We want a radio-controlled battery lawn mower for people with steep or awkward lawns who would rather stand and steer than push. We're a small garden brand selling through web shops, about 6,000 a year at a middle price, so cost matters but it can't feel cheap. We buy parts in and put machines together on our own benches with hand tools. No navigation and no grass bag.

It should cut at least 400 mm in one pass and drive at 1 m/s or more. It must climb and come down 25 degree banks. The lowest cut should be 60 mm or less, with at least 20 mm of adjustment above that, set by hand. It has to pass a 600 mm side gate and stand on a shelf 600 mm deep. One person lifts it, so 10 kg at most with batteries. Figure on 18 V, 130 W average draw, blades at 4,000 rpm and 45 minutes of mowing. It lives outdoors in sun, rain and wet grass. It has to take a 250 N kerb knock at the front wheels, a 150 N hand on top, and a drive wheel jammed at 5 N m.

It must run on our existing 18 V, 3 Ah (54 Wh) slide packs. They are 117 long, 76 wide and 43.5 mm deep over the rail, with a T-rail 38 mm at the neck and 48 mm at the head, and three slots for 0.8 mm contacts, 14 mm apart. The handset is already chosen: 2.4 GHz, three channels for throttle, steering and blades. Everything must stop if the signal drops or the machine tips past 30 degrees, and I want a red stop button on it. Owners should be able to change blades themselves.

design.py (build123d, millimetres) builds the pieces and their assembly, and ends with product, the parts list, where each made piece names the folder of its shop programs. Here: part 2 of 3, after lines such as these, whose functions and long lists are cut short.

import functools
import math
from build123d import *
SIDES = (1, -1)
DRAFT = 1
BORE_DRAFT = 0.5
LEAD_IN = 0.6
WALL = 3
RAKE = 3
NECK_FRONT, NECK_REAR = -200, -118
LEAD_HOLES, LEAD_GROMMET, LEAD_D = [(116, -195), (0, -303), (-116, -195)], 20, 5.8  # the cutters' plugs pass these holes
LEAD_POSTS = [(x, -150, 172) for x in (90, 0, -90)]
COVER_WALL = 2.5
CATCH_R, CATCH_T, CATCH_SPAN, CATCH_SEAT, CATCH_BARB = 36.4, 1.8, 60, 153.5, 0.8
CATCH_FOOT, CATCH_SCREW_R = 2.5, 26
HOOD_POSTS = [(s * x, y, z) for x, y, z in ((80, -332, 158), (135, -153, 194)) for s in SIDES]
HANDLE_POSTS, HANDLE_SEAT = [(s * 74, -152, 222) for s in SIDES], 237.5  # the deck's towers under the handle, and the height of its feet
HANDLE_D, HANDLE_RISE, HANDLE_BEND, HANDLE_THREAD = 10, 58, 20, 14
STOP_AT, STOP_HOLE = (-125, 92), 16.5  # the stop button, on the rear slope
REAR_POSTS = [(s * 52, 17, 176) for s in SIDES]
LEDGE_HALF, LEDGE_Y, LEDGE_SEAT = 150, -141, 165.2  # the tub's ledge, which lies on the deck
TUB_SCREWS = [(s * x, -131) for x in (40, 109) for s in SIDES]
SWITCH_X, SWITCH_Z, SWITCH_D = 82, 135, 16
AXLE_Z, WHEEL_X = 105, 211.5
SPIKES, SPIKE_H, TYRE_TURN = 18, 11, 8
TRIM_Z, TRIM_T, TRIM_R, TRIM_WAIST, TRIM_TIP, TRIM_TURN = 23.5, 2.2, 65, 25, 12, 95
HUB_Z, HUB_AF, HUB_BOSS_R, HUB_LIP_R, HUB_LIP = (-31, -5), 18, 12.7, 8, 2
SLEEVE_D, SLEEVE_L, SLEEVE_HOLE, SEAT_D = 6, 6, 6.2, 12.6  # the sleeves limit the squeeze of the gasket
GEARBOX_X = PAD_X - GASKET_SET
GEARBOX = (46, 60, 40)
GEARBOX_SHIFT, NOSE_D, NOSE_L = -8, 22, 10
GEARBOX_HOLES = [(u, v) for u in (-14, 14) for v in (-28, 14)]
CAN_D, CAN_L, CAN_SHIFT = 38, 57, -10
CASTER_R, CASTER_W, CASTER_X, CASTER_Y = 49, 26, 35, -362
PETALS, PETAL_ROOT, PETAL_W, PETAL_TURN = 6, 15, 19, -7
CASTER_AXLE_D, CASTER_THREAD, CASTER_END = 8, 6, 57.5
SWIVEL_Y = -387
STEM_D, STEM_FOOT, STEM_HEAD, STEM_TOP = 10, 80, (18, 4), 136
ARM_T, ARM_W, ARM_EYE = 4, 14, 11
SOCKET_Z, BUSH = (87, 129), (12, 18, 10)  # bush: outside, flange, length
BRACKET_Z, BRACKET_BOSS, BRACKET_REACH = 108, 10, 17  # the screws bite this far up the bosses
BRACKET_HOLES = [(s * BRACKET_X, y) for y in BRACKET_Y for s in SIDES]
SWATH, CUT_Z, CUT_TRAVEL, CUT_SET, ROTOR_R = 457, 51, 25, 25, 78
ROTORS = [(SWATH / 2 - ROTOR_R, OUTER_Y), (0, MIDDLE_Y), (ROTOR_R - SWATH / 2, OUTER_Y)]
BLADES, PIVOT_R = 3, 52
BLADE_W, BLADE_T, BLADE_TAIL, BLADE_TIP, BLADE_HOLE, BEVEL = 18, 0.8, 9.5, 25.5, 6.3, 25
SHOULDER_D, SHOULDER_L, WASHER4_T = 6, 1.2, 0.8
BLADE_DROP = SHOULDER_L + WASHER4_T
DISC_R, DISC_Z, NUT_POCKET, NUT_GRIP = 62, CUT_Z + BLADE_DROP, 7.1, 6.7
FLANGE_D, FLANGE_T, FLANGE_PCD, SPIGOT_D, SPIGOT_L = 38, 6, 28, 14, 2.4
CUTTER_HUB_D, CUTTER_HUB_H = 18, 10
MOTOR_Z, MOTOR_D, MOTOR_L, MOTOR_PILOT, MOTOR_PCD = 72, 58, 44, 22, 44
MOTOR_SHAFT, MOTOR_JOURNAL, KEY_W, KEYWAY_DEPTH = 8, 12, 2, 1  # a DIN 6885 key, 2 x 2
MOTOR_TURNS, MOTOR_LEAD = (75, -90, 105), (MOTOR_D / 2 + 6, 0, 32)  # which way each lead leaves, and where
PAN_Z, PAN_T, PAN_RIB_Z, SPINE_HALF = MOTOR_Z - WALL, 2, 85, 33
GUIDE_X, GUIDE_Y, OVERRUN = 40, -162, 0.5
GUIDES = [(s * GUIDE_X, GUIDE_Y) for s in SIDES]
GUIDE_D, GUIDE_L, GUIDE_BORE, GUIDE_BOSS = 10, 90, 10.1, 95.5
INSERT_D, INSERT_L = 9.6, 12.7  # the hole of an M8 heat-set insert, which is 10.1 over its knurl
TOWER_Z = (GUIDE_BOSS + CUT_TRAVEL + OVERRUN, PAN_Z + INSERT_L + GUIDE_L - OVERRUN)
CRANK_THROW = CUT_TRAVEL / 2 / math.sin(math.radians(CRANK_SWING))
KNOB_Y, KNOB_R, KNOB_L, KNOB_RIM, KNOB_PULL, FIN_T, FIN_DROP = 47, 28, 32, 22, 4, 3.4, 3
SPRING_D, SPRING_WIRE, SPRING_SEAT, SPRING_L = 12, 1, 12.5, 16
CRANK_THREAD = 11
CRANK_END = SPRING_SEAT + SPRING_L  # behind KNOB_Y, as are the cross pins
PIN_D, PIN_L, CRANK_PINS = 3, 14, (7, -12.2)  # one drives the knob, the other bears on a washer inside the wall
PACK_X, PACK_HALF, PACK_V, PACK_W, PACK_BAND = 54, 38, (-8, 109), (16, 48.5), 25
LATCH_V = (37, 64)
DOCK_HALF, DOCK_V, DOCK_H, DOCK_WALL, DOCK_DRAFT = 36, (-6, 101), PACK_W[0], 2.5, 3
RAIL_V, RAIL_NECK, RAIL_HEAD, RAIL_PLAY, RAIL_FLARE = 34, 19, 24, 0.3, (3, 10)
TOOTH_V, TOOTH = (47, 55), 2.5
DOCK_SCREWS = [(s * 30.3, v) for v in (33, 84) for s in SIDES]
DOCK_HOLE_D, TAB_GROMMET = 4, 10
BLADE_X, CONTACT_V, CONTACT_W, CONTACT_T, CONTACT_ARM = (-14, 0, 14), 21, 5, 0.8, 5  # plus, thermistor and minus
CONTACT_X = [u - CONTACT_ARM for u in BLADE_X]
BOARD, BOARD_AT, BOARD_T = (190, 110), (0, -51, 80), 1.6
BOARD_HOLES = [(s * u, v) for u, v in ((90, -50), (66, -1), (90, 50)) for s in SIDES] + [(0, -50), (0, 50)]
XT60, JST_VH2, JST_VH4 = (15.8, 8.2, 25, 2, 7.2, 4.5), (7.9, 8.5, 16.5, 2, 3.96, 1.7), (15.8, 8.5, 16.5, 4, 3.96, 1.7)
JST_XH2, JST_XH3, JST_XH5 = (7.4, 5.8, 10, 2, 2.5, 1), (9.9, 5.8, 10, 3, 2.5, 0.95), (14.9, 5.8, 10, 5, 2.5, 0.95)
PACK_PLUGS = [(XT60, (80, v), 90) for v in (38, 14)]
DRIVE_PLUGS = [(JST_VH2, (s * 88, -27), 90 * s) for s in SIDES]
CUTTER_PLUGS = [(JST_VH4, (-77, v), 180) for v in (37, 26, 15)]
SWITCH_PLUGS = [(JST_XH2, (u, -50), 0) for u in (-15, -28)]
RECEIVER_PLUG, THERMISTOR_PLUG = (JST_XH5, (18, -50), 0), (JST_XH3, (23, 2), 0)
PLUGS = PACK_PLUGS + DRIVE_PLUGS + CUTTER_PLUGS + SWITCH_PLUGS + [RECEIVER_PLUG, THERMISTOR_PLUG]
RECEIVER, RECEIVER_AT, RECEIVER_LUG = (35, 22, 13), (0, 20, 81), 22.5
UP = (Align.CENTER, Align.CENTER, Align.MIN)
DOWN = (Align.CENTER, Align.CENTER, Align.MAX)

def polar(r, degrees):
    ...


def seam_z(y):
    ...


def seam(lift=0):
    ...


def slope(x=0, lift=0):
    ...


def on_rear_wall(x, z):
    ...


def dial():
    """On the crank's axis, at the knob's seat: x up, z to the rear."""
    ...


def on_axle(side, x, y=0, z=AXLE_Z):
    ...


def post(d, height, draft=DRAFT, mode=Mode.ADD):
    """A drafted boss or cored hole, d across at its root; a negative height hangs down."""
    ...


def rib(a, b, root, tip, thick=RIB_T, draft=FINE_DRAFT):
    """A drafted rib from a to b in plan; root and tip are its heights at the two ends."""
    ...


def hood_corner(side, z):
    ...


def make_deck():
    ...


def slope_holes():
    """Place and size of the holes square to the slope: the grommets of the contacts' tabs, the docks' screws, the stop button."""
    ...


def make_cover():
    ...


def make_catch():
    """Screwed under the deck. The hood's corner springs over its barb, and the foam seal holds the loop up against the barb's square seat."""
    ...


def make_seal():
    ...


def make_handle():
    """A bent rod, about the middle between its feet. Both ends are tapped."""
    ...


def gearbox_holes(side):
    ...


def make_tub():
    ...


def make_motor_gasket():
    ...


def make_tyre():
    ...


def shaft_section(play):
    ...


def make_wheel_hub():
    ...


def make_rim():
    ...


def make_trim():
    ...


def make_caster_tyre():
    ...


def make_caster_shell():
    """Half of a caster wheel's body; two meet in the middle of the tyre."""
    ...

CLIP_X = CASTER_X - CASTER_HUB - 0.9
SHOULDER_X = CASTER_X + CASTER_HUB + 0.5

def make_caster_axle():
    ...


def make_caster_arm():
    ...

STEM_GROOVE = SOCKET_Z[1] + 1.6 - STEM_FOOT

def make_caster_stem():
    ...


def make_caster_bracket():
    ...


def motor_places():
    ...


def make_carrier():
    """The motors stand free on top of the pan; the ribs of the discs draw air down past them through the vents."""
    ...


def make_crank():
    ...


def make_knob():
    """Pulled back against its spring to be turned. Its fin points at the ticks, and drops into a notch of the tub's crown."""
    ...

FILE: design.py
def make_knob_spring():
    with BuildPart() as spring:
        Cylinder(SPRING_D / 2, SPRING_L, align=UP)
        Cylinder(SPRING_D / 2 - SPRING_WIRE, SPRING_L, align=UP, mode=Mode.SUBTRACT)
    return spring.part


def make_cutter_hub():
    """Keyed to the motor's shaft, and drawn up against its shoulder by an end screw."""
    with BuildPart() as hub:
        with BuildSketch(Plane.XZ) as section:
            bore = MOTOR_SHAFT / 2
            Polygon((bore, -SPIGOT_L), (SPIGOT_D / 2 - 0.4, -SPIGOT_L), (SPIGOT_D / 2, 0.4 - SPIGOT_L), (SPIGOT_D / 2, 0), (FLANGE_D / 2, 0), (FLANGE_D / 2, FLANGE_T),
                    (CUTTER_HUB_D / 2, FLANGE_T), (CUTTER_HUB_D / 2, CUTTER_HUB_H - 0.4), (CUTTER_HUB_D / 2 - 0.4, CUTTER_HUB_H), (bore + 0.4, CUTTER_HUB_H), (bore, CUTTER_HUB_H - 0.4), align=None)
        revolve(section.sketch, Axis.Z)
        with PolarLocations(FLANGE_PCD / 2, 3, 60):
            Cylinder(2, FLANGE_T, align=UP, mode=Mode.SUBTRACT)
        Box(bore + KEYWAY_DEPTH, KEY_W, 3 * CUTTER_HUB_H, align=(Align.MIN, Align.CENTER, Align.CENTER), mode=Mode.SUBTRACT)
    return hub.part


def make_disc():
    with BuildPart() as disc:
        post(2 * DISC_R, WALL + 2.5, 2)
        with Locations((0, 0, WALL)):
            post(2 * DISC_R - 5, 2.5, -2, Mode.SUBTRACT)
        with PolarLocations(0, 2 * BLADES):
            add(rib((FLANGE_D / 2 + 2, 0), (DISC_R - 1.5, 0), (1, 1), (WALL + 2.8, WALL + 2), 2, DRAFT))
        # Pockets keep the pivots' nuts from turning, and three crush ribs in each keep them in
        with Locations((0, 0, WALL)):
            with PolarLocations(PIVOT_R, BLADES):
                post(12, 3)
        with BuildSketch(Plane.XY.offset(WALL)) as nuts:
            with PolarLocations(PIVOT_R, BLADES):
                RegularPolygon(NUT_POCKET / 2, 6, major_radius=False)
                with PolarLocations(NUT_GRIP / 2 + 0.6, 3, 30):
                    Circle(0.6, mode=Mode.SUBTRACT)
        extrude(nuts.sketch, 3, mode=Mode.SUBTRACT)
        Cylinder(SPIGOT_D / 2 + 0.08, WALL, align=UP, mode=Mode.SUBTRACT)
        with PolarLocations(PIVOT_R, BLADES):
            Cylinder(2.1, WALL, align=UP, mode=Mode.SUBTRACT)
        with PolarLocations(FLANGE_PCD / 2, 3, 60):
            Cylinder(2.25, WALL, align=UP, mode=Mode.SUBTRACT)
    return disc.part


def make_blade():
    """Both long edges are ground, so that a worn blade can be turned over."""
    with BuildPart() as blade:
        with BuildSketch(Plane.YZ.offset(-BLADE_TAIL)) as section:
            Trapezoid(BLADE_W, BLADE_T, BEVEL, align=(Align.CENTER, Align.MIN))
        extrude(section.sketch, BLADE_TAIL + BLADE_TIP)
        Cylinder(BLADE_HOLE / 2, BLADE_T, align=UP, mode=Mode.SUBTRACT)
    return blade.part


# ---------------------------------------------------------------- docks

def nosed_plan(half, front, rear, bulge, corner):
    """A plan with a bowed front, as packs and docks have it."""
    with BuildSketch() as plan:
        with BuildLine():
            ThreePointArc((-half, front + bulge), (0, front), (half, front + bulge))
            Polyline((half, front + bulge), (half, rear), (-half, rear), (-half, front + bulge))
        make_face()
        fillet(plan.vertices().group_by(Axis.Y)[0], corner)
        fillet(plan.vertices().group_by(Axis.Y)[-1], corner / 2.5)
    return plan.sketch


def make_dock():
    ceiling = DOCK_H - DOCK_WALL
    with BuildPart() as dock:
        extrude(nosed_plan(DOCK_HALF, *DOCK_V, 15, 17), DOCK_H, taper=DOCK_DRAFT)
        extrude(nosed_plan(DOCK_HALF - DOCK_WALL, DOCK_V[0] + DOCK_WALL, DOCK_V[1] - DOCK_WALL, 14.1, 14.5), ceiling, taper=DOCK_DRAFT, mode=Mode.SUBTRACT)
        with Locations(*[(u, v, ceiling + 1) for u, v in DOCK_SCREWS]):
            post(8.6, -ceiling - 1)
        with Locations(*DOCK_SCREWS):
            post(3, ceiling, BORE_DRAFT, Mode.SUBTRACT)
        with Locations(*[(u, CONTACT_V, CONTACT_W) for u in CONTACT_X]):
            post(6.5, ceiling - CONTACT_W, -DRAFT)
            post(2.5, ceiling - CONTACT_W + 0.8, BORE_DRAFT, Mode.SUBTRACT)
        # A fork keeps each contact's blade in line with the pack
        for u in [u + s * (CONTACT_T / 2 + 0.9) for u in BLADE_X for s in SIDES]:
            add(rib((u, RAIL_V - 6), (u, RAIL_V - 1), (ceiling + 1, ceiling + 1), (CONTACT_W + 3, CONTACT_W + 3), 1.6))
        # The slot for the pack's rail, with a flared mouth and a notch for each latch tooth
        with BuildSketch(Plane.XY.offset(ceiling)) as slot:
            with Locations((0, RAIL_V)):
                Rectangle(2 * (RAIL_NECK + RAIL_PLAY), DOCK_V[1], align=(Align.CENTER, Align.MIN))
            with Locations((0, TOOTH_V[0] - 0.5)):
                Rectangle(2 * (RAIL_NECK + TOOTH + 0.6), TOOTH_V[1] - TOOTH_V[0] + 0.9, align=(Align.CENTER, Align.MIN))
            with Locations((0, DOCK_V[1])):
                Trapezoid(2 * (RAIL_NECK + RAIL_PLAY + RAIL_FLARE[0]), RAIL_FLARE[1], math.degrees(math.atan2(*RAIL_FLARE[::-1])), rotation=180, align=(Align.CENTER, Align.MIN))
        extrude(slot.sketch, DOCK_WALL, mode=Mode.SUBTRACT)
        with BuildSketch(Plane.XZ.offset(-DOCK_V[1] - 1)) as mouth:
            Trapezoid(2 * (RAIL_HEAD + RAIL_FLARE[0]) + 1.4, ceiling, 87, align=(Align.CENTER, Align.MIN))
        extrude(mouth.sketch, DOCK_WALL + 3, mode=Mode.SUBTRACT)
    return dock.part


CONTACT_FOOT, CONTACT_BLADE, CONTACT_TOP, CONTACT_TAB = 11, 27, 7.6, (6.3, 18)


def make_contact():
    """A foot for one screw, a blade bent up for the pack, and a 6.3 x 0.8 quick-connect tab bent down."""
    t, arm = CONTACT_T, CONTACT_ARM
    with BuildPart() as contact:
        with BuildSketch(Plane.XZ) as section:
            with BuildLine():
                FilletPolyline((-arm, -CONTACT_TAB[1]), (-arm, -t / 2), (arm, -t / 2), (arm, CONTACT_TOP), radius=1.5 * t)
                offset(amount=t / 2, side=Side.BOTH, kind=Kind.INTERSECTION, closed=True)
            make_face()
            with Locations((0, (CONTACT_TOP - CONTACT_TAB[1]) / 2)):
                Rectangle(4 * arm, CONTACT_TOP + CONTACT_TAB[1], mode=Mode.INTERSECT)
        extrude(section.sketch, CONTACT_FOOT / 2, both=True)
        with Locations((arm, 0, CONTACT_TOP)):
            Box(t, CONTACT_BLADE, 6, align=(Align.CENTER, Align.MIN, Align.MAX))
        with Locations((3 - arm, 0, 0)):
            with GridLocations(0, CONTACT_TAB[0] + 10, 1, 2):
                Box(6, 10, 2 * CONTACT_TAB[1], align=(Align.MAX, Align.CENTER, Align.MAX), mode=Mode.SUBTRACT)
        Cylinder(1.6, 3, mode=Mode.SUBTRACT)
    return contact.part


def make_pack():
    """A slim five-cell slide pack with a release button on each side."""
    (front, rear), (low, high) = PACK_V, PACK_W
    with BuildPart() as pack:
        extrude(Pos(0, 0, low) * nosed_plan(PACK_HALF, front, rear, 14, 15), PACK_BAND - low)
        chamfer(pack.edges().group_by(Axis.Z)[-1], 0.8)
        extrude(Pos(0, 0, PACK_BAND) * nosed_plan(PACK_HALF - 1, front + 2, rear - 1, 12.5, 12), high - PACK_BAND)
        fillet(pack.edges().group_by(Axis.Z)[-1], 3)
        # Sunk panel and brow of the front
        with BuildSketch(Plane.XZ.offset(-front - 13)) as panel:
            Polygon((-21, 27), (21, 27), (30, 38), (26, 42), (17, 39), (-17, 39), (-26, 42), (-30, 38), align=None)
            Polygon((-16, 43), (16, 43), (22, high), (-22, high), align=None)
        face = extrude(panel.sketch, 14, mode=Mode.PRIVATE)
        add(face - extrude(Pos(0, 0, PACK_BAND) * nosed_plan(PACK_HALF - 2.8, front + 3.8, rear, 12, 10.5), 20.5, mode=Mode.PRIVATE), mode=Mode.SUBTRACT)
        for s in SIDES:
            with Locations((s * PACK_HALF, sum(LATCH_V) / 2, low)):
                Box(7, LATCH_V[1] - LATCH_V[0] + 3, 30, align=UP, mode=Mode.SUBTRACT)
                with Locations((-s * 2, 0, 0.5)):
                    Box(4, LATCH_V[1] - LATCH_V[0], 17, align=UP)
                with Locations((-s * 3, 0, 17)):
                    Box(3, LATCH_V[1] - LATCH_V[0], 11.5, align=UP)
            with Locations(Plane.YZ.offset(s * PACK_HALF).location * Pos(sum(LATCH_V) / 2, low + 9)):
                with GridLocations(5.5, 4.5, 4, 3):
                    Cylinder(0.9, 1)
        # T rail with a tapered nose, latch teeth, and the funnelled slots of the three contacts
        for half, top in ((RAIL_HEAD, DOCK_H - DOCK_WALL - RAIL_PLAY), (RAIL_NECK, low)):
            with BuildSketch(Plane.XY.offset(5)) as rail:
                with Locations((0, RAIL_V)):
                    Rectangle(2 * half, DOCK_V[1] - RAIL_V, align=(Align.CENTER, Align.MIN))
                chamfer(rail.vertices().group_by(Axis.Y)[0], 2)
            extrude(rail.sketch, top - 5)
        with BuildSketch(Plane.XY.offset(DOCK_H - DOCK_WALL - RAIL_PLAY)) as teeth:
            tip = RAIL_NECK + TOOTH
            Polygon((RAIL_NECK, TOOTH_V[0]), (tip, TOOTH_V[0] + 5), (tip, TOOTH_V[1]), (-tip, TOOTH_V[1]), (-tip, TOOTH_V[0] + 5), (-RAIL_NECK, TOOTH_V[0]), align=None)
        extrude(teeth.sketch, low - DOCK_H + DOCK_WALL + RAIL_PLAY)
        with BuildSketch(Plane.XY.offset(5)) as slots:
            with Locations(*[(u, RAIL_V) for u in BLADE_X]):
                Rectangle(CONTACT_T, 16, align=(Align.CENTER, Align.MIN))
                Trapezoid(CONTACT_T + 2.4, 4, 73, align=(Align.CENTER, Align.MIN))
        extrude(slots.sketch, 8, mode=Mode.SUBTRACT)
    return pack.part


# ---------------------------------------------------------------- board and bought parts

def make_board():
    with BuildPart() as board:
        with BuildSketch() as plan:
            RectangleRounded(*BOARD, 3)
            with Locations(*BOARD_HOLES):
                Circle(1.6, mode=Mode.SUBTRACT)
            for (*_, poles, pitch, hole), at, angle in PLUGS:
                with Locations(Location(at, angle)):
                    with GridLocations(pitch, 0, poles, 1):
                        Circle(hole / 2, mode=Mode.SUBTRACT)
        extrude(plan.sketch, BOARD_T)
    return board.part


def make_gearmotor():
    with BuildPart() as motor:
        with BuildSketch() as box:
            with Locations((0, GEARBOX_SHIFT)):
                RectangleRounded(GEARBOX[0], GEARBOX[1], 5)
        extrude(box.sketch, -GEARBOX[2])
        Cylinder(NOSE_D / 2, NOSE_L, align=UP)
        chamfer(motor.edges().group_by(Axis.Z)[-1], LEAD_IN)
        with Locations(Plane((CAN_SHIFT, GEARBOX_SHIFT - GEARBOX[1] / 2, -GEARBOX[2] / 2), (1, 0, 0), (0, -1, 0)).location):
            Cylinder(CAN_D / 2, CAN_L, align=UP)
            with Locations((0, 0, 2)):
                Cylinder(CAN_D / 2 + 0.6, 8, align=DOWN)
            Cylinder(6.5, CAN_L + 3, align=UP)
            with GridLocations(26, 0, 2, 1):
                Box(0.5, 2.8, CAN_L + 5, align=UP)
        with Locations((0, 0, NOSE_L)):
            Cylinder(6.05, 30, align=DOWN, mode=Mode.SUBTRACT)
        with Locations(*GEARBOX_HOLES):
            Cylinder(2, 10, align=DOWN, mode=Mode.SUBTRACT)
    return motor.part


SHAFT_END = HUB_Z[1] - 0.5


def make_drive_shaft():
    """The gearmotor's output shaft, about the wheel's middle: 10 mm with a flat, and an M5 end thread."""
    with BuildPart() as shaft:
        with Locations((0, 0, HUB_Z[0])):
            Cylinder(6, WHEEL_X + HUB_Z[0] - GEARBOX_X - NOSE_L + 29.95, align=DOWN)
        extrude(Pos(0, 0, HUB_Z[0]) * shaft_section(0), SHAFT_END - HUB_Z[0])
        chamfer(shaft.edges().group_by(Axis.Z)[-1], LEAD_IN)
        with Locations((0, 0, SHAFT_END)):
            Cylinder(2.5, 14, align=DOWN, mode=Mode.SUBTRACT)
    return shaft.part


def make_cutter_motor():
    with BuildPart() as motor:
        Cylinder(MOTOR_D / 2, MOTOR_L, align=UP)
        chamfer(motor.edges().filter_by(GeomType.CIRCLE), 2)
        Cylinder(MOTOR_PILOT / 2, WALL, align=DOWN)
        chamfer(motor.edges().group_by(Axis.Z)[0], LEAD_IN)
        with Locations(MOTOR_LEAD):
            Cylinder(5, 8, rotation=(0, 90, 0), align=DOWN)
        with PolarLocations(MOTOR_PCD / 2, 3):
            Cylinder(2, 8, align=UP, mode=Mode.SUBTRACT)
        with Locations((0, 0, -WALL)):
            Cylinder(MOTOR_JOURNAL / 2 + 0.04, MOTOR_L - 8, align=UP, mode=Mode.SUBTRACT)
    return motor.part


MOTOR_SHOULDER = DISC_Z + WALL + CUTTER_HUB_H - MOTOR_Z
MOTOR_END = MOTOR_SHOULDER - CUTTER_HUB_H - SPIGOT_L + 0.5


def make_cutter_shaft():
    """About the motor's face: a shoulder, an 8 mm end with its key, and an M4 end thread."""
    with BuildPart() as shaft:
        with Locations((0, 0, MOTOR_SHOULDER)):
            Cylinder(MOTOR_JOURNAL / 2, MOTOR_L - 8.05 - WALL - MOTOR_SHOULDER, align=UP)
            Cylinder(MOTOR_SHAFT / 2 - 0.005, MOTOR_SHOULDER - MOTOR_END, align=DOWN)
        chamfer(shaft.edges().group_by(Axis.Z)[0], 0.4)
        with Locations((MOTOR_SHAFT / 2 - 0.2, 0, (MOTOR_SHOULDER + MOTOR_END) / 2)):
            Box(KEY_W, KEY_W - 0.02, 8)
        with Locations((0, 0, MOTOR_END)):
            Cylinder(2, 10, align=UP, mode=Mode.SUBTRACT)
    return shaft.part


def make_receiver():
    with BuildPart() as receiver:
        Box(*RECEIVER, align=UP)
        fillet(receiver.edges().filter_by(Axis.Z), 2)
        with BuildSketch() as lugs:
            SlotCenterToCenter(2 * RECEIVER_LUG, 8)
            with GridLocations(2 * RECEIVER_LUG, 0, 2, 1):
                Circle(1.6, mode=Mode.SUBTRACT)
        extrude(lugs.sketch, 2)
    return receiver.part


def make_button(mushroom):
    """A 16 mm panel button with two tags: the latching main switch, or the stop button's mushroom."""
    with BuildPart() as button:
        Cylinder(SWITCH_D / 2, 12, align=DOWN)
        Cylinder(SWITCH_D / 2 - 0.6, 24, align=DOWN)
        with GridLocations(8, 0, 2, 1):
            Box(0.5, 2.8, 30, align=DOWN)
        Cylinder(10, 3, align=UP)
        Cylinder(7, 12 if mushroom else 5, align=UP)
        if mushroom:
            with Locations((0, 0, 11)):
                Cylinder(15, 9, align=UP)
        fillet(button.edges().group_by(Axis.Z)[-1], 5 if mushroom else 1)
    return button.part


CLIP_LOOP = (0, -9, 3.9)


def make_cable_clamp():
    with BuildPart() as clamp:
        with BuildSketch(Plane.YZ) as section:
            with Locations(CLIP_LOOP[1:]):
                Circle(CLIP_LOOP[2])
            with Locations((CLIP_LOOP[1], 0)):
                Rectangle(14, 2, align=(Align.MIN, Align.MIN))
            with Locations(CLIP_LOOP[1:]):
                Circle(LEAD_D / 2, mode=Mode.SUBTRACT)
        extrude(section.sketch, 5, both=True)
        Cylinder(1.85, 2, align=UP, mode=Mode.SUBTRACT)
    return clamp.part


def make_plug(length, width, height, poles, pitch, hole):
    """A keyed plug in its header, with the latch on one side."""
    with BuildPart() as plug:
        Box(length, width, height, align=UP)
        with Locations((0, width / 2, height / 3)):
            Box(3, 1.6, height / 2, align=UP)
        with GridLocations(pitch, 0, poles, 1):
            Cylinder(hole / 2 - 0.12, 3, align=DOWN)
    return plug.part


def make_grommet(hole, wall, lead=0):
    """It closes round one lead; without one, round the tab of a dock's contact."""
    r = hole / 2
    with BuildPart() as grommet:
        with BuildSketch(Plane.XZ) as section:
            Polygon((0, 1.3), (r + 1, 1.3), (r + 1.5, 0), (r, 0), (r, -wall), (r + 0.7, -wall), (r - 0.5, -wall - 2), (r - 1.3, -wall - 2), (r - 1.3, -0.2), (0, -0.2), align=None)
        revolve(section.sketch, Axis.Z)
        if lead:
            Cylinder(lead / 2, 4, mode=Mode.SUBTRACT)
        else:
            Box(CONTACT_T, CONTACT_TAB[0], 4, mode=Mode.SUBTRACT)
    return grommet.part


def make_bush():
    outside, flange, length = BUSH
    with BuildPart() as bush:
        Cylinder(flange / 2, 1, align=UP)
        Cylinder(outside / 2 + 0.04, length - 1, align=DOWN)
        chamfer(bush.edges().group_by(Axis.Z)[0], LEAD_IN)
        Cylinder(STEM_D / 2 + 0.02, 2 * length, mode=Mode.SUBTRACT)
    return bush.part


def socket(top, across, depth):
    with BuildSketch(Plane.XY.offset(top)) as hexagon:
        RegularPolygon(across / 2, 6, major_radius=False)
    return extrude(hexagon.sketch, -depth, mode=Mode.PRIVATE)


def make_button_screw(d, length):
    head, high, key = {4: (7.6, 2.2, 2.5), 5: (9.5, 2.75, 3)}[d]
    with BuildPart() as screw:
        with BuildSketch(Plane.XZ) as section:
            with BuildLine():
                Polyline((0.4 * d, high), (0, high), (0, -length), (0.39 * d, -length), (d / 2, 0.12 * d - length), (d / 2, 0), (head / 2, 0), (head / 2, 0.15 * high))
                SagittaArc((head / 2, 0.15 * high), (0.4 * d, high), -0.07 * d)
            make_face()
        revolve(section.sketch, Axis.Z)
        add(socket(high, key, 0.6 * high), mode=Mode.SUBTRACT)
    return screw.part


def make_tapping_screw(d, length):
    head, high = 1.9 * d, 0.83 * d
    with BuildPart() as screw:
        with BuildSketch(Plane.XZ) as section:
            Polygon((0, -length), (0.1 * d, -length), (d / 2, 0.8 * d - length), (d / 2, 0), (head / 2, 0), (head / 2, 0.58 * high), (0.32 * head, high), (0, high), align=None)
        revolve(section.sketch, Axis.Z)
        with Locations((0, 0, high)):
            for turn in (0, 90):
                Box(d, 0.22 * d, high / 2, rotation=(0, 0, turn), align=DOWN, mode=Mode.SUBTRACT)
    return screw.part


def make_shoulder_screw(head, shoulder, thread, key):
    """Each of head, shoulder and thread is (diameter, length)."""
    with BuildPart() as screw:
        Cylinder(head[0] / 2, head[1], align=UP)
        Cylinder(shoulder[0] / 2, shoulder[1], align=DOWN)
        Cylinder(thread[0] / 2, shoulder[1] + thread[1], align=DOWN)
        add(socket(head[1], key, 0.6 * head[1]), mode=Mode.SUBTRACT)
    return screw.part


def make_nut(d):
    across, high, overall = {4: (7, 3.2, 5), 5: (8, 4.7, 6.2), 6: (10, 5.2, 7), 16: (19, 3, 3)}[d]
    with BuildPart() as nut:
        with BuildSketch() as hexagon:
            RegularPolygon(across / 2, 6, major_radius=False)
        extrude(hexagon.sketch, high)
        if overall > high:
            with Locations((0, 0, high)):
                Cone(0.47 * across, 0.4 * across, overall - high, align=UP)
        Cylinder(d / 2, overall, align=UP, mode=Mode.SUBTRACT)
    return nut.part


def make_ring(bore, outside, thick, gap=0):
    """A washer or a sleeve; with a gap, an E-clip."""
    with BuildPart() as ring:
        Cylinder(outside / 2, thick, align=UP)
        Cylinder(bore / 2, thick, align=UP, mode=Mode.SUBTRACT)
        if gap:
            Box(outside, gap, thick, align=(Align.MIN, Align.CENTER, Align.MIN), mode=Mode.SUBTRACT)
    return ring.part


if __name__ == "__main__":
    FLIP = Rot(180, 0, 0)
    wheels = [on_axle(s, WHEEL_X).location * Rot(0, 0, TRIM_TURN) for s in SIDES]
    gearboxes = [on_axle(s, GEARBOX_X).location for s in SIDES]
    docks = [slope(s * PACK_X).location for s in SIDES]
    contacts = [dock * Pos(u, CONTACT_V, CONTACT_W) for dock in docks for u in CONTACT_X]
    clamps = [Location(at, (0, 0, -90 if at[0] < 0 else 90)) for at in LEAD_POSTS]
    lead_holes = [Location((x, y, seam_z(y)), (RAKE, 0, 0)) for x, y in LEAD_HOLES]
    sleeves = [place for s in SIDES for place in gearbox_holes(s)]
    main_switch, stop_button = on_rear_wall(SWITCH_X, SWITCH_Z).location, slope().location * Pos(*STOP_AT)
    axle_ends = [on_axle(s, 0, CASTER_Y, CASTER_R).location for s in SIDES]
    caster_wheels = [on_axle(t, s * t * CASTER_X, CASTER_Y, CASTER_R).location * Rot(0, 0, t * PETAL_TURN) for s in SIDES for t in SIDES]
    swivel = Pos(0, SWIVEL_Y, 0)
    raised = Pos(0, 0, CUT_SET)
    crank_angle = lambda lift: math.degrees(math.asin((lift - CUT_TRAVEL / 2) / CRANK_THROW))
    crank = dial().location * Rot(0, 0, -crank_angle(CUT_SET))
    inserts = [raised * Pos(x, y, PAN_Z) for x, y in GUIDES]
    motors = [raised * place for place in motor_places()]
    discs = [raised * Pos(x, y, DISC_Z) for x, y in ROTORS]
    spigots = [place * Pos(0, 0, WALL - SPIGOT_L) * FLIP for place in discs]
    motor_seats = [place * Pos(*polar(MOTOR_PCD / 2, 120 * k), -WALL) * FLIP for place in motors for k in range(3)]
    disc_seats = [place * Pos(*polar(FLANGE_PCD / 2, 60 + 120 * k)) * FLIP for place in discs for k in range(3)]
    pivots = [disc * Rot(0, 0, k * 360 / BLADES) * Pos(PIVOT_R, 0, 0) for disc in discs for k in range(BLADES)]
    board_top = Pos(*BOARD_AT) * Pos(0, 0, BOARD_T)
    pack_plugs, drive_plugs, cutter_plugs, switch_plugs, (receiver_plug, thermistor_plug) = (
        [board_top * Location(at, angle) for _, at, angle in plugs] for plugs in (PACK_PLUGS, DRIVE_PLUGS, CUTTER_PLUGS, SWITCH_PLUGS, [RECEIVER_PLUG, THERMISTOR_PLUG]))

    tyre, rim, trim, wheel_hub, catch = make_tyre(), make_rim(), make_trim(), make_wheel_hub(), make_catch()
    gearmotor, drive_shaft, gasket = make_gearmotor(), make_drive_shaft(), make_motor_gasket()
    dock, pack, contact, clamp = make_dock(), make_pack(), make_contact(), make_cable_clamp()
    lead_grommet, tab_grommet = make_grommet(LEAD_GROMMET, WALL, LEAD_D), make_grommet(TAB_GROMMET, COVER_WALL)
    caster_tyre, caster_shell, bush = make_caster_tyre(), make_caster_shell(), make_bush()
    cutter_motor, cutter_shaft, cutter_hub, disc, blade = make_cutter_motor(), make_cutter_shaft(), make_cutter_hub(), make_disc(), make_blade()
    m4x10, m4x14, m5x10, m5x12, m5x30 = (make_button_screw(*size) for size in ((4, 10), (4, 14), (5, 10), (5, 12), (5, 30)))
    long_screw, large_screw, middle_screw, small_screw = (make_tapping_screw(*size) for size in ((4.2, 32), (4.2, 16), (3.5, 13), (2.9, 9.5)))
    nut4, nut6, nut16 = (make_nut(d) for d in (4, 6, 16))
    wide_washer, washer6, axle_clip = make_ring(5.3, 15, 1.2), make_ring(6.4, 12, 1.6), make_ring(6, 12, 0.7, 5.3)
    washer4, wide_washer4, sleeve = make_ring(4.3, 9, WASHER4_T), make_ring(4.3, 12, 1), make_ring(4.3, SLEEVE_D, SLEEVE_L)
    insert, spring_pin = make_ring(8, INSERT_D, INSERT_L), make_ring(PIN_D - 1.2, PIN_D, PIN_L)
    guide_pin = make_shoulder_screw((16, 7), (GUIDE_D - 0.04, GUIDE_L), (8, 13), 5)
    blade_screw = make_shoulder_screw((11, 2), (SHOULDER_D, SHOULDER_L), (4, 10), 2.5)
    pack_plug, drive_plug, cutter_plug, switch_plug = (make_plug(*kind) for kind in (XT60, JST_VH2, JST_VH4, JST_XH2))

    assembly = Compound(children=[
        Location() * make_deck(),  # Deck-1
        Location() * make_tub(),  # Tub-1
        Location() * make_cover(),  # Cover-1
        seam().location * make_seal(),  # Cover seal-1
        *[hood_corner(s, CATCH_SEAT) * catch for s in SIDES],  # Catch
        *[hood_corner(s, CATCH_SEAT - CATCH_FOOT) * Pos(CATCH_SCREW_R, 0) * FLIP * middle_screw for s in SIDES],  # Catch screw
        *[Pos(x, y, z - WALL) * FLIP * large_screw for x, y, z in HOOD_POSTS + REAR_POSTS],  # Cover screw
        Pos(0, HANDLE_POSTS[0][1], HANDLE_SEAT) * make_handle(),  # Carrying handle-1
        *[Pos(x, y, z - WALL) * FLIP * m5x30 for x, y, z in HANDLE_POSTS],  # Handle screw with thread lock
        *[Pos(x, y, LEDGE_SEAT) * large_screw for x, y in TUB_SCREWS],  # Tub screw
        *[place * gearmotor for place in gearboxes],  # Gearmotor
        *[place * drive_shaft for place in wheels],  # Gearmotor shaft
        *[place * gasket for place in gearboxes],  # Motor gasket
        *[place * FLIP * sleeve for place in sleeves],  # Gearmotor sleeve
        *[place * wide_washer4 for place in sleeves],  # Gearmotor washer
        *[place * Pos(0, 0, 1) * m4x14 for place in sleeves],  # Gearmotor screw with thread lock
        *[place * wheel_hub for place in wheels],  # Wheel hub
        *[place * rim for place in wheels],  # Rim
        *[on_axle(s, WHEEL_X).location * Rot(0, 0, TYRE_TURN) * tyre for s in SIDES],  # Tyre
        *[place * Pos(0, 0, HUB_Z[1]) * wide_washer for place in wheels],  # Wheel washer
        *[place * Pos(0, 0, HUB_Z[1] + 1.2) * m5x12 for place in wheels],  # Wheel screw with thread lock
        *[place * trim for place in wheels],  # Wheel trim
        swivel * make_caster_bracket(),  # Caster bracket-1
        *[Pos(x, y, BRACKET_Z) * FLIP * long_screw for x, y in BRACKET_HOLES],  # Bracket screw
        *[swivel * Pos(0, 0, z) * turn * bush for z, turn in zip(SOCKET_Z, (FLIP, Rot()))],  # Swivel bush
        swivel * Pos(0, 0, STEM_FOOT) * make_caster_stem(),  # Caster stem-1
        Plane((-ARM_T / 2, CASTER_Y, CASTER_R), (0, 1, 0), (1, 0, 0)).location * make_caster_arm(),  # Caster arm-1
        axle_ends[0] * make_caster_axle(),  # Caster axle-1
        swivel * Pos(0, 0, STEM_FOOT + STEM_HEAD[1]) * make_ring(10.5, 20, 2),  # Thrust washer-1
        swivel * Pos(0, 0, STEM_FOOT + STEM_GROOVE + 0.05) * make_ring(8, 16, 1, 7),  # Stem clip-1
        *[place * Pos(0, 0, CLIP_X + 0.05) * axle_clip for place in axle_ends],  # Axle clip
        *[place * caster_shell for place in caster_wheels],  # Caster wheel shell
        *[place * caster_tyre for place in caster_wheels[::2]],  # Caster tyre
        *[place * Pos(0, 0, SHOULDER_X) * washer6 for place in axle_ends],  # Axle washer
        *[place * Pos(0, 0, SHOULDER_X + 1.6) * nut6 for place in axle_ends],  # Axle nut
        raised * make_carrier(),  # Motor carrier-1
        *[place * insert for place in inserts],  # Guide insert
        *[place * Pos(0, 0, INSERT_L + GUIDE_L) * guide_pin for place in inserts],  # Guide pin with thread lock
        crank * make_crank(),  # Height crank-1
        *[crank * Pos(0, PIN_L / 2, z) * Rot(90, 0, 0) * spring_pin for z in CRANK_PINS],  # Crank pin
        crank * Pos(0, 0, CRANK_PINS[1] + PIN_D / 2) * make_ring(8.4, 16, 1.6),  # Crank washer-1
        crank * make_knob(),  # Height knob-1
        crank * Pos(0, 0, SPRING_SEAT) * make_knob_spring(),  # Knob spring-1
        crank * Pos(0, 0, CRANK_END) * wide_washer,  # Knob washer-1
        crank * Pos(0, 0, CRANK_END + 1.2) * m5x10,  # Knob screw with thread lock-1
        *[place * cutter_motor for place in motors],  # Cutter motor
        *[raised * Pos(x, y, MOTOR_Z) * cutter_shaft for x, y in ROTORS],  # Cutter motor shaft
        *[place * washer4 for place in motor_seats],  # Motor washer
        *[place * Pos(0, 0, WASHER4_T) * m4x10 for place in motor_seats],  # Motor screw with thread lock
        *[place * Pos(0, 0, WALL) * cutter_hub for place in discs],  # Cutter hub
        *[place * wide_washer4 for place in spigots],  # Hub washer
        *[place * Pos(0, 0, 1) * m4x10 for place in spigots],  # Hub screw with thread lock
        *[place * disc for place in discs],  # Blade disc
        *[place * washer4 for place in disc_seats],  # Disc washer
        *[place * Pos(0, 0, WASHER4_T) * m4x10 for place in disc_seats],  # Disc screw with thread lock
        *[place * FLIP * washer4 for place in pivots],  # Blade washer
        *[place * Pos(0, 0, -BLADE_DROP) * blade for place in pivots],  # Blade
        *[place * Pos(0, 0, -BLADE_DROP) * FLIP * blade_screw for place in pivots],  # Blade screw
        *[place * Pos(0, 0, WALL) * nut4 for place in pivots],  # Blade nut
        *[place * dock for place in docks],  # Dock
        *[place * Pos(u, v, -COVER_WALL) * FLIP * middle_screw for place in docks for u, v in DOCK_SCREWS],  # Dock screw
        *[place * contact for place in contacts],  # Dock contact
        *[place * Pos(0, 0, -CONTACT_T) * FLIP * small_screw for place in contacts],  # Contact screw
        *[place * tab_grommet for place, _ in slope_holes()[:len(contacts)]],  # Tab grommet
        *[place * pack for place in docks],  # Battery pack
        Pos(*BOARD_AT) * make_board(),  # Controller board-1
        *[board_top * Pos(u, v) * small_screw for u, v in BOARD_HOLES],  # Board screw
        *[place * pack_plug for place in pack_plugs],  # Pack plug
        *[place * drive_plug for place in drive_plugs],  # Drive plug
        *[place * cutter_plug for place in cutter_plugs],  # Cutter plug
        *[place * switch_plug for place in switch_plugs],  # Switch plug
        receiver_plug * make_plug(*JST_XH5),  # Receiver plug-1
        thermistor_plug * make_plug(*JST_XH3),  # Thermistor plug-1
        Pos(*RECEIVER_AT) * make_receiver(),  # Receiver-1
        *[Pos(*RECEIVER_AT) * Pos(s * RECEIVER_LUG, 0, 2) * small_screw for s in SIDES],  # Receiver screw
        main_switch * make_button(False),  # Main switch-1
        stop_button * make_button(True),  # Stop button-1
        *[place * Pos(0, 0, -wall) * FLIP * nut16 for place, wall in ((main_switch, WALL), (stop_button, COVER_WALL))],  # Panel nut
        *[place * lead_grommet for place in lead_holes],  # Lead grommet
        *[place * clamp for place in clamps],  # Cable clamp
        *[place * Pos(0, 0, 2) * middle_screw for place in clamps],  # Clamp screw
    ])

    def copies(piece, first, last=None):
        """Copies first to last of a piece, or 1 to first."""
        return [f"{piece}-{k}" for k in (range(first, last + 1) if last else range(1, first + 1))]

    def spot(place, x=0, y=0, z=0):
        return [round(v, 2) for v in (place * Pos(x, y, z)).position]

    def way(place, x=0, y=0, z=1):
        return [round(v, 5) for v in (place * Pos(x, y, z)).position - place.position]

    def put(what, direction, travel=30):
        return {"put": [what] if isinstance(what, str) else what, "from": list(direction), "travel": travel}

    def thread(male, d, pitch, start, end):
        return {"male": male, "d": d, "pitch": pitch, "from": list(start), "to": list(end)}

    def made(folder, material, finish, **more):
        return {"folder": folder, "material": material, "finish": finish, **more}

    def bought(name, finish="stainless steel", **more):
        return {"bought": name, "finish": finish, **more}

    def lead(d, colour, route):
        return {"d": d, "finish": f"{colour} plastic", "through": route}

    ABOVE, BELOW, BEHIND, AHEAD = (0, 0, 1), (0, 0, -1), (0, 1, 0), (0, -1, 0)
    HANDS, PLACES = ("left", "right"), ("left", "middle", "right")
    YELLOW, GREY, BLACK = "#f0e020 plastic", "#9c9a9a plastic", "#1c1c1e plastic"
    # The gearmotor runs at 100 rpm on the level, and at about 70 under its rated torque, that of a 27 degree climb
    GEARMOTOR = "DC motor with worm gear 18 V 40 W, 60:1, 100 rpm, 2.5 N m, self-locking, brushed with suppression capacitors, sealed output"
    CUTTER_MOTOR = ("brushless mower motor 18 V 80 W, 4000 rpm, 0.19 N m, outer rotor in a sealed aluminium case 58 x 44, two ball bearings, "
                    "built-in driver with 10 A limit, speed output, stall and thermal cut-off")

    def through(*points):
        return [["frame", list(at), along] for at, along in points]

    def plugged(place, kind, offset=0):
        """The end of a lead: straight down into its plug, offset pitches from the middle."""
        return through(*[(spot(place, offset * kind[4], 0, kind[2] + rise), BELOW) for rise in (10, 0)])

    def dock_lead(k, pole):
        """Plus, thermistor or minus. With a loop under the hump, so that the cover lifts far enough to pull the plugs."""
        tab, stagger = contacts[3 * k + pole], 5 * (1 - pole)
        start = spot(tab, -CONTACT_ARM, 0, -CONTACT_TAB[1])
        loop = [((start[0], y, z), along) for y, z, along in ((-112, 222, (0, -1, -0.15)), (-130, 204, BELOW), (-112, 186, BEHIND))]
        if pole == 1:
            return through((start, way(tab, z=-1)), *loop, ((start[0] / 3 + 15, -62 - 4 * k, 176), (k - 0.5, 0.5, -1))) + plugged(thermistor_plug, JST_XH3, SIDES[k])
        end = plugged(pack_plugs[k], XT60, (1 - pole) / 2)
        return through((start, way(tab, z=-1)), *loop, ((62 - 22 * k, end[0][1][1] - 22 + 14 * k, 182 - 6 * k + stagger), (0.5 + k, 1 - 0.7 * k, -0.3))) + end

    def drive_lead(k, s):
        tag, side = spot(gearboxes[k], CAN_SHIFT + 13 * s, GEARBOX_SHIFT - GEARBOX[1] / 2 - CAN_L - 5, -GEARBOX[2] / 2), SIDES[k]
        high = -s * side
        return through((tag, (-side, -0.3, 0.2)), ((side * 119, -99 + 2 * high, 130 + 6 * high), (-side, 0.3, 0.9)),
                       ((side * 100, -86 + 2 * high, 140 + 4 * high), (-side, 0.6, -0.3))) + plugged(drive_plugs[k], JST_VH2, s / 2)

    def cutter_lead(k):
        """It sags under the deck, with slack for the lowest cut; over the deck it is clipped."""
        (x, y), side, loop = LEAD_HOLES[k], 1 - k, spot(clamps[k], *CLIP_LOOP)
        sag = ((side * 141, y - 2, 118), (-side, 0.25, -0.1)) if side else ((0, y + 25, 113), AHEAD)
        arch = [((x - 11 * side, y + 16, 179), (-0.7 * side, 1, 0.1))] if side else [((0, y + 22, 176), BEHIND)]
        end = plugged(cutter_plugs[k], JST_VH4)
        return [["carrier", spot(motors[k], *MOTOR_LEAD), way(motors[k], 1, 0, 0)]] + through(
            sag, ((x, y, seam_z(y) - 12), ABOVE), ((x, y, seam_z(y)), ABOVE), *arch, *[((loop[0], loop[1] + dy, loop[2]), BEHIND) for dy in (-7, 7)],
            ((0.8 * loop[0] - 10, NECK_REAR + 22, 162), (-0.3 - 0.5 * side, 1, -0.45)), ((-66 + 14 * side, end[0][1][1] - 10 - 2 * k, 136), (-0.5 - 0.8 * side, 0.7, -0.6))) + end

    def switch_lead(s):
        return through((spot(main_switch, 4 * s, 0, -30), way(main_switch, z=-1)), ((58, -52 - 3 * s, 132), (-0.7, -1, 0)), ((4, -97 - 1.5 * s, 126), (-1, -0.3, -0.2))) + plugged(switch_plugs[0], JST_XH2, s / 2)

    def stop_lead(s):
        """With a loop, like the docks' leads."""
        return through((spot(stop_button, 4 * s, 0, -30), way(stop_button, z=-1)), ((-122 + 2 * s, -70, 176), (0, -1, 0.2)), ((-112 + 2 * s, -104, 196), (0.6, 0, 1)),
                       ((-100 + 2 * s, -76, 200), (0.4, 1, -0.6)), ((-58, -72 + 2 * s, 138), (1, -0.7, -0.8))) + plugged(switch_plugs[1], JST_XH2, s / 2)

    def wheel_steps(k):
        n, out = k + 1, (SIDES[k], 0, 0)
        return [{"group": f"{HANDS[k]} wheel", "steps": [{"put": [f"Wheel hub-{n}"]}, put(f"Rim-{n}", out, 80), put(f"Tyre-{n}", out, 100)]},  # the rim is moulded round the hub
                put(f"@{HANDS[k]} wheel", out, 60), put(f"Wheel washer-{n}", out, 60), put(f"Wheel screw with thread lock-{n}", out, 70), put(f"Wheel trim-{n}", out, 50)]

    def gearmotor_steps(k):
        n, out = k + 1, (SIDES[k], 0, 0)
        return [{"group": f"{HANDS[k]} drive", "steps": [{"put": [f"Gearmotor-{n}", f"Gearmotor shaft-{n}"]}, put(f"Motor gasket-{n}", out, 60)]},
                {"put": [f"@{HANDS[k]} drive"], "path": [[-SIDES[k] * 49.6, 0, 0], [0, 0, 130]]},
                *[put(copies(piece, 4 * k + 1, 4 * k + 4), out) for piece in ("Gearmotor sleeve", "Gearmotor washer", "Gearmotor screw with thread lock")]]

    def caster_wheel_steps(k):
        n, out = k + 1, (SIDES[k], 0, 0)
        return [put(f"Axle clip-{n}", way(axle_ends[k], -1, 0, 0), 14),
                {"group": f"{HANDS[k]} caster wheel", "steps": [{"put": [f"Caster tyre-{n}"]}, put(f"Caster wheel shell-{2 * k + 1}", (1, 0, 0)), put(f"Caster wheel shell-{2 * k + 2}", (-1, 0, 0))]},
                put(f"@{HANDS[k]} caster wheel", out, 45), put(f"Axle washer-{n}", out, 20), put(f"Axle nut-{n}", out, 20)]

    def disc_steps(k):
        three = lambda piece: copies(piece, 3 * k + 1, 3 * k + 3)
        return [{"group": f"{PLACES[k]} disc", "steps": [{"put": [f"Blade disc-{k + 1}"]}, put(three("Blade nut"), ABOVE),
                                                          *[put(three(piece), BELOW) for piece in ("Blade washer", "Blade", "Blade screw")]]},
                put(f"@{PLACES[k]} disc", BELOW, 60), put(three("Disc washer"), BELOW), put(three("Disc screw with thread lock"), BELOW)]

    def dock_steps(k):
        three, up, down = lambda piece: copies(piece, 3 * k + 1, 3 * k + 3), way(docks[k]), way(docks[k], z=-1)
        return [{"group": f"{HANDS[k]} dock", "steps": [{"put": [f"Dock-{k + 1}"]}, put(three("Dock contact"), down), put(three("Contact screw"), down)]},
                put(three("Tab grommet"), up, 15), put(f"@{HANDS[k]} dock", up), put(copies("Dock screw", 4 * k + 1, 4 * k + 4), down)]

    def steps(how, count):
        return [step for k in range(count) for step in how(k)]

    CUT_RANGE = [-CUT_SET - OVERRUN, CUT_TRAVEL - CUT_SET + OVERRUN]
    CRANK_RANGE = [round(crank_angle(CUT_SET + z) - crank_angle(CUT_SET), 1) for z in CUT_RANGE]
    SOLDERED = copies("Pack plug", 2) + copies("Drive plug", 2) + copies("Cutter plug", 3) + copies("Switch plug", 2) + ["Receiver plug-1", "Thermistor plug-1"]

    product = {
        "name": "Radio-controlled battery lawn mower",
        "yearly": 6000,
        "pieces": {
            "Deck": made("deck", "PP", GREY),  # a UV-stabilised impact copolymer
            "Tub": made("tub", "PP-GF30", GREY),
            "Cover": made("cover", "ASA", YELLOW),
            "Cover seal": made("cover_seal", "foam", "black rubber"),  # closed-cell EPDM
            "Catch": made("catch", "PA6", BLACK),
            "Carrying handle": made("handle", "stainless steel 304", "stainless steel",
                                    threads=[thread(False, 5, 0.8, (x, 0, 0), (x, 0, HANDLE_THREAD)) for x, _, _ in HANDLE_POSTS]),
            "Motor gasket": made("motor_gasket", "rubber EPDM", "black rubber"),
            "Wheel hub": made("wheel_hub", "sintered stainless steel", "stainless steel"),
            "Rim": made("rim", "ASA", BLACK),
            "Tyre": made("tyre", "rubber EPDM", "black rubber"),
            "Wheel trim": made("wheel_trim", "ASA", YELLOW),
            "Caster bracket": made("caster_bracket", "PA6-GF30", BLACK),
            "Caster stem": made("caster_stem", "cold-heading steel C10C", "zinc steel"),
            "Caster arm": made("caster_arm", "mild steel S235", "zinc steel"),
            "Caster axle": made("caster_axle", "mild steel S235", "zinc steel",
                                threads=[thread(True, CASTER_THREAD, 1, (0, 0, s * (SHOULDER_X + 1.5)), (0, 0, s * CASTER_END)) for s in SIDES]),
            "Caster wheel shell": made("caster_shell", "ASA", BLACK),
            "Caster tyre": made("caster_tyre", "rubber EPDM", "black rubber"),
            "Motor carrier": made("carrier", "PA6-GF30", BLACK),
            "Height crank": made("crank", "stainless steel 304", "stainless steel", threads=[thread(False, 5, 0.8, (0, 0, CRANK_END), (0, 0, CRANK_END - CRANK_THREAD))]),
            "Height knob": made("knob", "PA6-GF30", BLACK),
            "Knob spring": made("knob_spring", "stainless steel 304", "stainless steel"),
            "Cutter hub": made("cutter_hub", "aluminium 6061-T6", "aluminium"),
            "Blade disc": made("disc", "PA6-GF30", BLACK),
            "Blade": made("blade", "stainless steel 420", "stainless steel"),
            "Dock": made("dock", "PA6-GF30", BLACK),
            "Dock contact": made("contact", "brass C260", "tin"),
            "Controller board": made("board", "FR4", "green"),
            "Gearmotor": bought(GEARMOTOR, "zinc steel", material="steel", grams=440, threads=[thread(False, 4, 0.7, (u, v, 0), (u, v, -10)) for u, v in GEARBOX_HOLES]),
            "Gearmotor shaft": bought(GEARMOTOR, "steel", material="steel", grams=50, threads=[thread(False, 5, 0.8, (0, 0, SHAFT_END), (0, 0, SHAFT_END - 14))]),
            "Cutter motor": bought(CUTTER_MOTOR, "aluminium", material="steel", grams=280,
                                   threads=[thread(False, 4, 0.7, (*at, 0), (*at, 8)) for at in (polar(MOTOR_PCD / 2, 120 * k) for k in range(3))]),
            "Cutter motor shaft": bought(CUTTER_MOTOR, "steel", material="steel", grams=40, threads=[thread(False, 4, 0.7, (0, 0, MOTOR_END), (0, 0, MOTOR_END + 10))]),
            "Battery pack": bought("lithium-ion slide battery pack 18 V 3 Ah (54 Wh), with protection board, thermistor and sprung latch", BLACK, material="PC-ABS", grams=450),
            "Receiver": bought("three-channel 2.4 GHz radio receiver 5 V, splash-proof, with failsafe", BLACK, material="ABS", grams=10),
            "Main switch": bought("latching push switch 16 mm, 24 V 3 A, IP65", BLACK, material="PA6", grams=10, threads=[thread(True, SWITCH_D, 1, (0, 0, 0), (0, 0, -12))]),
            "Stop button": bought("emergency stop button 16 mm, normally closed, twist to release, 24 V 3 A, IP65", "red plastic", material="PA6", grams=16, threads=[thread(True, SWITCH_D, 1, (0, 0, 0), (0, 0, -12))]),
            "Panel nut": bought("panel nut M16x1", material="brass", grams=3, threads=[thread(False, SWITCH_D, 1, (0, 0, 0), (0, 0, 3))]),
            "Cable clamp": bought("nylon P-clip 6 mm", "white plastic", material="PA6", grams=1),
            "Lead grommet": bought("membrane grommet for a 20 mm hole, IP67", "black rubber", material="rubber EPDM", grams=1.2),
            "Tab grommet": bought("membrane grommet for a 10 mm hole, IP67", "black rubber", material="rubber EPDM", grams=0.3),
            "Pack plug": bought("XT60 plug and board socket, 30 A, 60 A peak", "yellow plastic", material="PA6", grams=7),
            "Drive plug": bought("JST VH plug and header, 2 poles, 10 A", "white plastic", material="PA6", grams=2),
            "Cutter plug": bought("JST VH plug and header, 4 poles, 10 A", "white plastic", material="PA6", grams=3),
            "Switch plug": bought("JST XH plug and header, 2 poles, 3 A", "white plastic", material="PA6", grams=1),
            "Receiver plug": bought("JST XH plug and header, 5 poles, 3 A", "white plastic", material="PA6", grams=1),
            "Thermistor plug": bought("JST XH plug and header, 3 poles, 3 A", "white plastic", material="PA6", grams=1),
            "Swivel bush": bought("flanged plain bush 10 x 12 x 10, polymer", "dark grey plastic", material="acetal (POM)", grams=1),
            "Guide pin with thread lock": bought("ISO 7379 shoulder screw 10 x 90, M8", material="stainless steel 304", grams=70, threads=[thread(True, 8, 1.25, (0, 0, -GUIDE_L), (0, 0, -GUIDE_L - 13))]),
            "Guide insert": bought("heat-set insert M8 x 12.7, 10.1 over the knurl, for a 9.6 hole", "brass", material="brass", grams=2.5, threads=[thread(False, 8, 1.25, (0, 0, INSERT_L), (0, 0, 0))]),
            "Crank pin": bought("ISO 8752 spring pin 3 x 14", material="stainless steel 304", grams=0.5),
            "Gearmotor sleeve": bought("round spacer 4.3 x 6 x 6", material="stainless steel 304", grams=0.6),
            **{name: bought("DIN 9021 wide washer M4", material="stainless steel 304", grams=0.8) for name in ("Gearmotor washer", "Hub washer")},
            "Blade screw": bought("mower blade shoulder screw M4x10, shoulder 6 x 1.2", material="stainless steel 304", grams=2.5, threads=[thread(True, 4, 0.7, (0, 0, -SHOULDER_L), (0, 0, -SHOULDER_L - 10))]),
            **{name: bought("DIN 9021 wide washer M5", material="stainless steel 304", grams=1.5) for name in ("Knob washer", "Wheel washer")},
            **{name: bought(size) for size, names in {
                "TAPPING 4.2x32": ("Bracket screw",),
                "TAPPING 4.2x16": ("Cover screw", "Tub screw"),
                "TAPPING 3.5x13": ("Dock screw", "Catch screw", "Clamp screw"),
                "TAPPING 2.9x9.5": ("Board screw", "Contact screw", "Receiver screw"),
                "ISO7380 M4x10": ("Motor screw with thread lock", "Hub screw with thread lock", "Disc screw with thread lock"),
                "ISO7380 M4x14": ("Gearmotor screw with thread lock",),
                "ISO7380 M5x10": ("Knob screw with thread lock",),
                "ISO7380 M5x12": ("Wheel screw with thread lock",),
                "ISO7380 M5x30": ("Handle screw with thread lock",),
                "ISO10511 M4": ("Blade nut",),
                "ISO7040 M6": ("Axle nut",),
                "ISO7089 M4": ("Motor washer", "Disc washer", "Blade washer"),
                "ISO7089 M6": ("Axle washer",),
                "ISO7089 M8": ("Crank washer",),
                "ISO7089 M10": ("Thrust washer",),
                "DIN6799 6": ("Axle clip",),
                "DIN6799 8": ("Stem clip",)}.items() for name in names},
        },
        "bodies": {
            "frame": ["Deck-1"],
            **{f"{hand} wheel": [f"{piece}-{k + 1}" for piece in ("Gearmotor shaft", "Wheel hub", "Rim", "Tyre", "Wheel washer", "Wheel screw with thread lock", "Wheel trim")] for k, hand in enumerate(HANDS)},
            "caster": ["Caster stem-1", "Caster arm-1", "Caster axle-1", "Thrust washer-1", "Stem clip-1", *copies("Axle clip", 2), *copies("Axle washer", 2), *copies("Axle nut", 2)],
            **{f"{hand} caster wheel": [f"Caster tyre-{k + 1}", *copies("Caster wheel shell", 2 * k + 1, 2 * k + 2)] for k, hand in enumerate(HANDS)},
            "carrier": ["Motor carrier-1", *copies("Guide insert", 2), *copies("Guide pin with thread lock", 2), *copies("Cutter motor", 3), *copies("Motor washer", 9), *copies("Motor screw with thread lock", 9)],
            "crank": ["Height crank-1", *copies("Crank pin", 2), "Crank washer-1", "Knob washer-1", "Knob screw with thread lock-1"],
            "knob": ["Height knob-1"],
            **{f"{place} rotor": [f"{piece}-{k + 1}" for piece in ("Cutter motor shaft", "Cutter hub", "Hub washer", "Hub screw with thread lock", "Blade disc")]
               + [copy for piece in ("Disc washer", "Disc screw with thread lock", "Blade washer", "Blade screw", "Blade nut") for copy in copies(piece, 3 * k + 1, 3 * k + 3)] for k, place in enumerate(PLACES)},
            **{f"blade {n}": [f"Blade-{n}"] for n in range(1, len(pivots) + 1)},
        },
        "joins": [
            *[[f"Rim-{n}", f"Wheel hub-{n}", "overmould"] for n in (1, 2)],
            *[[f"Tyre-{n}", f"Rim-{n}", "glue"] for n in (1, 2)],
            *[[f"Wheel trim-{n}", f"Rim-{n}", "snap"] for n in (1, 2)],
            *[[f"Caster wheel shell-{n}", f"Caster tyre-{(n + 1) // 2}", "glue"] for n in (1, 2, 3, 4)],
            *[[f"Catch-{n}", "Cover-1", "snap"] for n in (1, 2)],
            *[[f"Battery pack-{n}", f"Dock-{n}", "snap"] for n in (1, 2)],  # the pack's sprung latch, which its two buttons free
            *[[f"Swivel bush-{n}", "Caster bracket-1", "press"] for n in (1, 2)],
            *[[copy, "Motor carrier-1", "press"] for copy in copies("Guide insert", 2)],  # melted in
            *[[copy, "Height crank-1", "press"] for copy in copies("Crank pin", 2)],
            *[[f"Blade nut-{k + 1}", f"Blade disc-{k // BLADES + 1}", "press"] for k in range(len(pivots))],
            ["Cover seal-1", "Cover-1", "glue"],  # self-adhesive backing
            ["Caster arm-1", "Caster stem-1", "weld"], ["Caster axle-1", "Caster arm-1", "weld"],  # MIG fillets
            *[[plug, "Controller board-1", "solder"] for plug in SOLDERED],  # only the header is soldered; its plug pulls off
            *[[copy, "Deck-1", "snap"] for copy in copies("Lead grommet", 3)],
            *[[copy, "Cover-1", "snap"] for copy in copies("Tab grommet", len(contacts))],
        ],
        "joints": [
            *[{"name": f"{hand} wheel", "type": "hinge", "on": "frame", "moves": f"{hand} wheel", "at": spot(place), "axis": [1, 0, 0]} for hand, place in zip(HANDS, wheels)],
            {"name": "caster swivel", "type": "hinge", "on": "frame", "moves": "caster", "at": [0, SWIVEL_Y, sum(SOCKET_Z) / 2], "axis": [0, 0, 1]},
            *[{"name": f"{hand} caster wheel", "type": "hinge", "on": "caster", "moves": f"{hand} caster wheel", "at": spot(place), "axis": [1, 0, 0]} for hand, place in zip(HANDS, caster_wheels[::2])],
            {"name": "cutting height", "type": "slide", "on": "frame", "moves": "carrier", "at": [*GUIDES[0], sum(TOWER_Z) / 2], "axis": [0, 0, 1], "range": CUT_RANGE},
            # The knob is pulled back, turned to one of six notches, and let go
            {"name": "height crank", "type": "hinge", "on": "frame", "moves": "crank", "at": spot(crank, z=-2 * WALL), "axis": list(AHEAD), "range": CRANK_RANGE,
             "after": {"knob pull": KNOB_PULL}, "holds_by": ["Height knob-1", "Tub-1"]},
            {"name": "knob pull", "type": "slide", "on": "crank", "moves": "knob", "at": spot(crank, z=SPRING_SEAT / 2), "axis": list(BEHIND), "range": [0, KNOB_PULL]},
            *[{"name": f"{name} cutter", "type": "hinge", "on": "carrier", "moves": f"{name} rotor", "at": spot(place), "axis": [0, 0, 1]} for name, place in zip(PLACES, motors)],
            # The blades swing freely; spinning holds them out
            *[{"name": f"blade {k + 1}", "type": "hinge", "on": f"{PLACES[k // BLADES]} rotor", "moves": f"blade {k + 1}", "at": spot(place, z=BLADE_T / 2 - BLADE_DROP), "axis": [0, 0, 1]}
              for k, place in enumerate(pivots)],
        ],
        "loops": [{"between": ["carrier", "crank"], "type": "slot", "at": spot(crank, 0, CRANK_THROW, GUIDE_Y - KNOB_Y), "axis": list(BEHIND), "along": [1, 0, 0]}],
        "stops": [*[{"joint": "cutting height", "at": z, "between": [copy, "Deck-1"]} for z, copy in zip(CUT_RANGE, ("Guide pin with thread lock-1", "Motor carrier-1"))],
                  *[{"joint": "knob pull", "at": z, "between": ["Height knob-1", copy]} for z, copy in ((0, "Tub-1"), (KNOB_PULL, "Knob washer-1"))]],
        "springs": [{"copy": "Knob spring-1", "from": ["knob", spot(crank, z=SPRING_SEAT)], "to": ["crank", spot(crank, z=CRANK_END)]}],
        "rolls": {"along": [0, -1, 0], "wheels": [*[[f"{hand} wheel", f"Tyre-{k + 1}"] for k, hand in enumerate(HANDS)], *[[f"{hand} caster wheel", f"Caster tyre-{k + 1}"] for k, hand in enumerate(HANDS)]]},
        "drives": [
            *[{"joint": f"{hand} wheel", "by": [f"Gearmotor-{k + 1}", f"Gearmotor shaft-{k + 1}"], "rated": 2.5, "peak": 5, "speed": 600} for k, hand in enumerate(HANDS)],
            *[{"joint": f"{place} cutter", "by": [f"Cutter motor-{k + 1}", f"Cutter motor shaft-{k + 1}"], "rated": 0.15, "peak": 0.4, "speed": 24000} for k, place in enumerate(PLACES)],
        ],
        # Rails. VBAT, 15 to 21 V: each pack through 2.5 mm2, an XT60 (J1, J2), a 30 A fuse and an ideal diode of two MOSFETs. One pack alone carries the rated 20 A; mowing takes 8 A.
        #   VSW: VBAT through a 1 A fuse and the main switch (J8), 0.2 A; it feeds the 5 V rail (78M05: receiver, gate drivers) and the 3.3 V rail (controller, tilt sensor).
        #   VM, wheels: VBAT through the 30 A relay K1; 8 A rated, 16 A peak.  VC, cutters: VBAT through the 30 A relay K2; 12 A rated, 30 A peak.
        #   Both coils hang on VSW through the stop button (J9), K1's with a timer that holds it 0.5 s longer. The controller reads the line behind the button, to ramp the wheels down in that time, and can drop each relay. As K2 drops, it lays VC on a 1 ohm resistor, which brakes the cutters with 5 A each.
        # Left and right gearmotor: a full bridge of 35 A MOSFETs each (drivers U5, U6) with a shunt, plugs J3 and J4, 0.75 mm2, 4 A rated and 8 A peak; the worms hold, so there are no brakes.
        # Three cutter motors, each with its own driver and a 10 A fuse: plugs J5 to J7 (plus, speed, tacho, minus), 2 x 1 + 2 x 0.25 mm2, 4 A rated and 10 A peak; a shunt reads their sum.
        # Receiver: 5 V and three channels on J10. The packs' thermistors: J11. Tilt sensor: U4 on the board. The wheels have no encoder.
        # Each cutter's grommet comes on its lead; at gearmotors, docks and switches the leads end in push-on receptacles
        # The controller's program is not written, simplified: it steers, ramps each stop over 0.5 s, holds the sum of the three shunts to 30 A,
        #   and cuts off on tilt, a stalled cutter, a hot pack, low voltage and lost signal;
        #   past 15 degrees nose down it stops the blades and the forward drive
        "cables": [
            *[lead(d, colour, dock_lead(k, pole)) for k in (0, 1) for pole, (d, colour) in enumerate(((3.6, "red"), (1.5, "white"), (3.6, "black")))],
            *[lead(2.2, colour, drive_lead(k, s)) for k in (0, 1) for s, colour in zip(SIDES, ("red", "black"))],
            *[lead(LEAD_D, "black", cutter_lead(k)) for k in (0, 1, 2)],
            *[lead(1.5, "orange", route(s)) for route in (switch_lead, stop_lead) for s in SIDES],
            lead(3, "grey", through((spot(Pos(*RECEIVER_AT), 14, 0, RECEIVER[2]), ABOVE), ((16, 2, 112), AHEAD), ((14, -80, 116), AHEAD)) + plugged(receiver_plug, JST_XH5)),
        ],
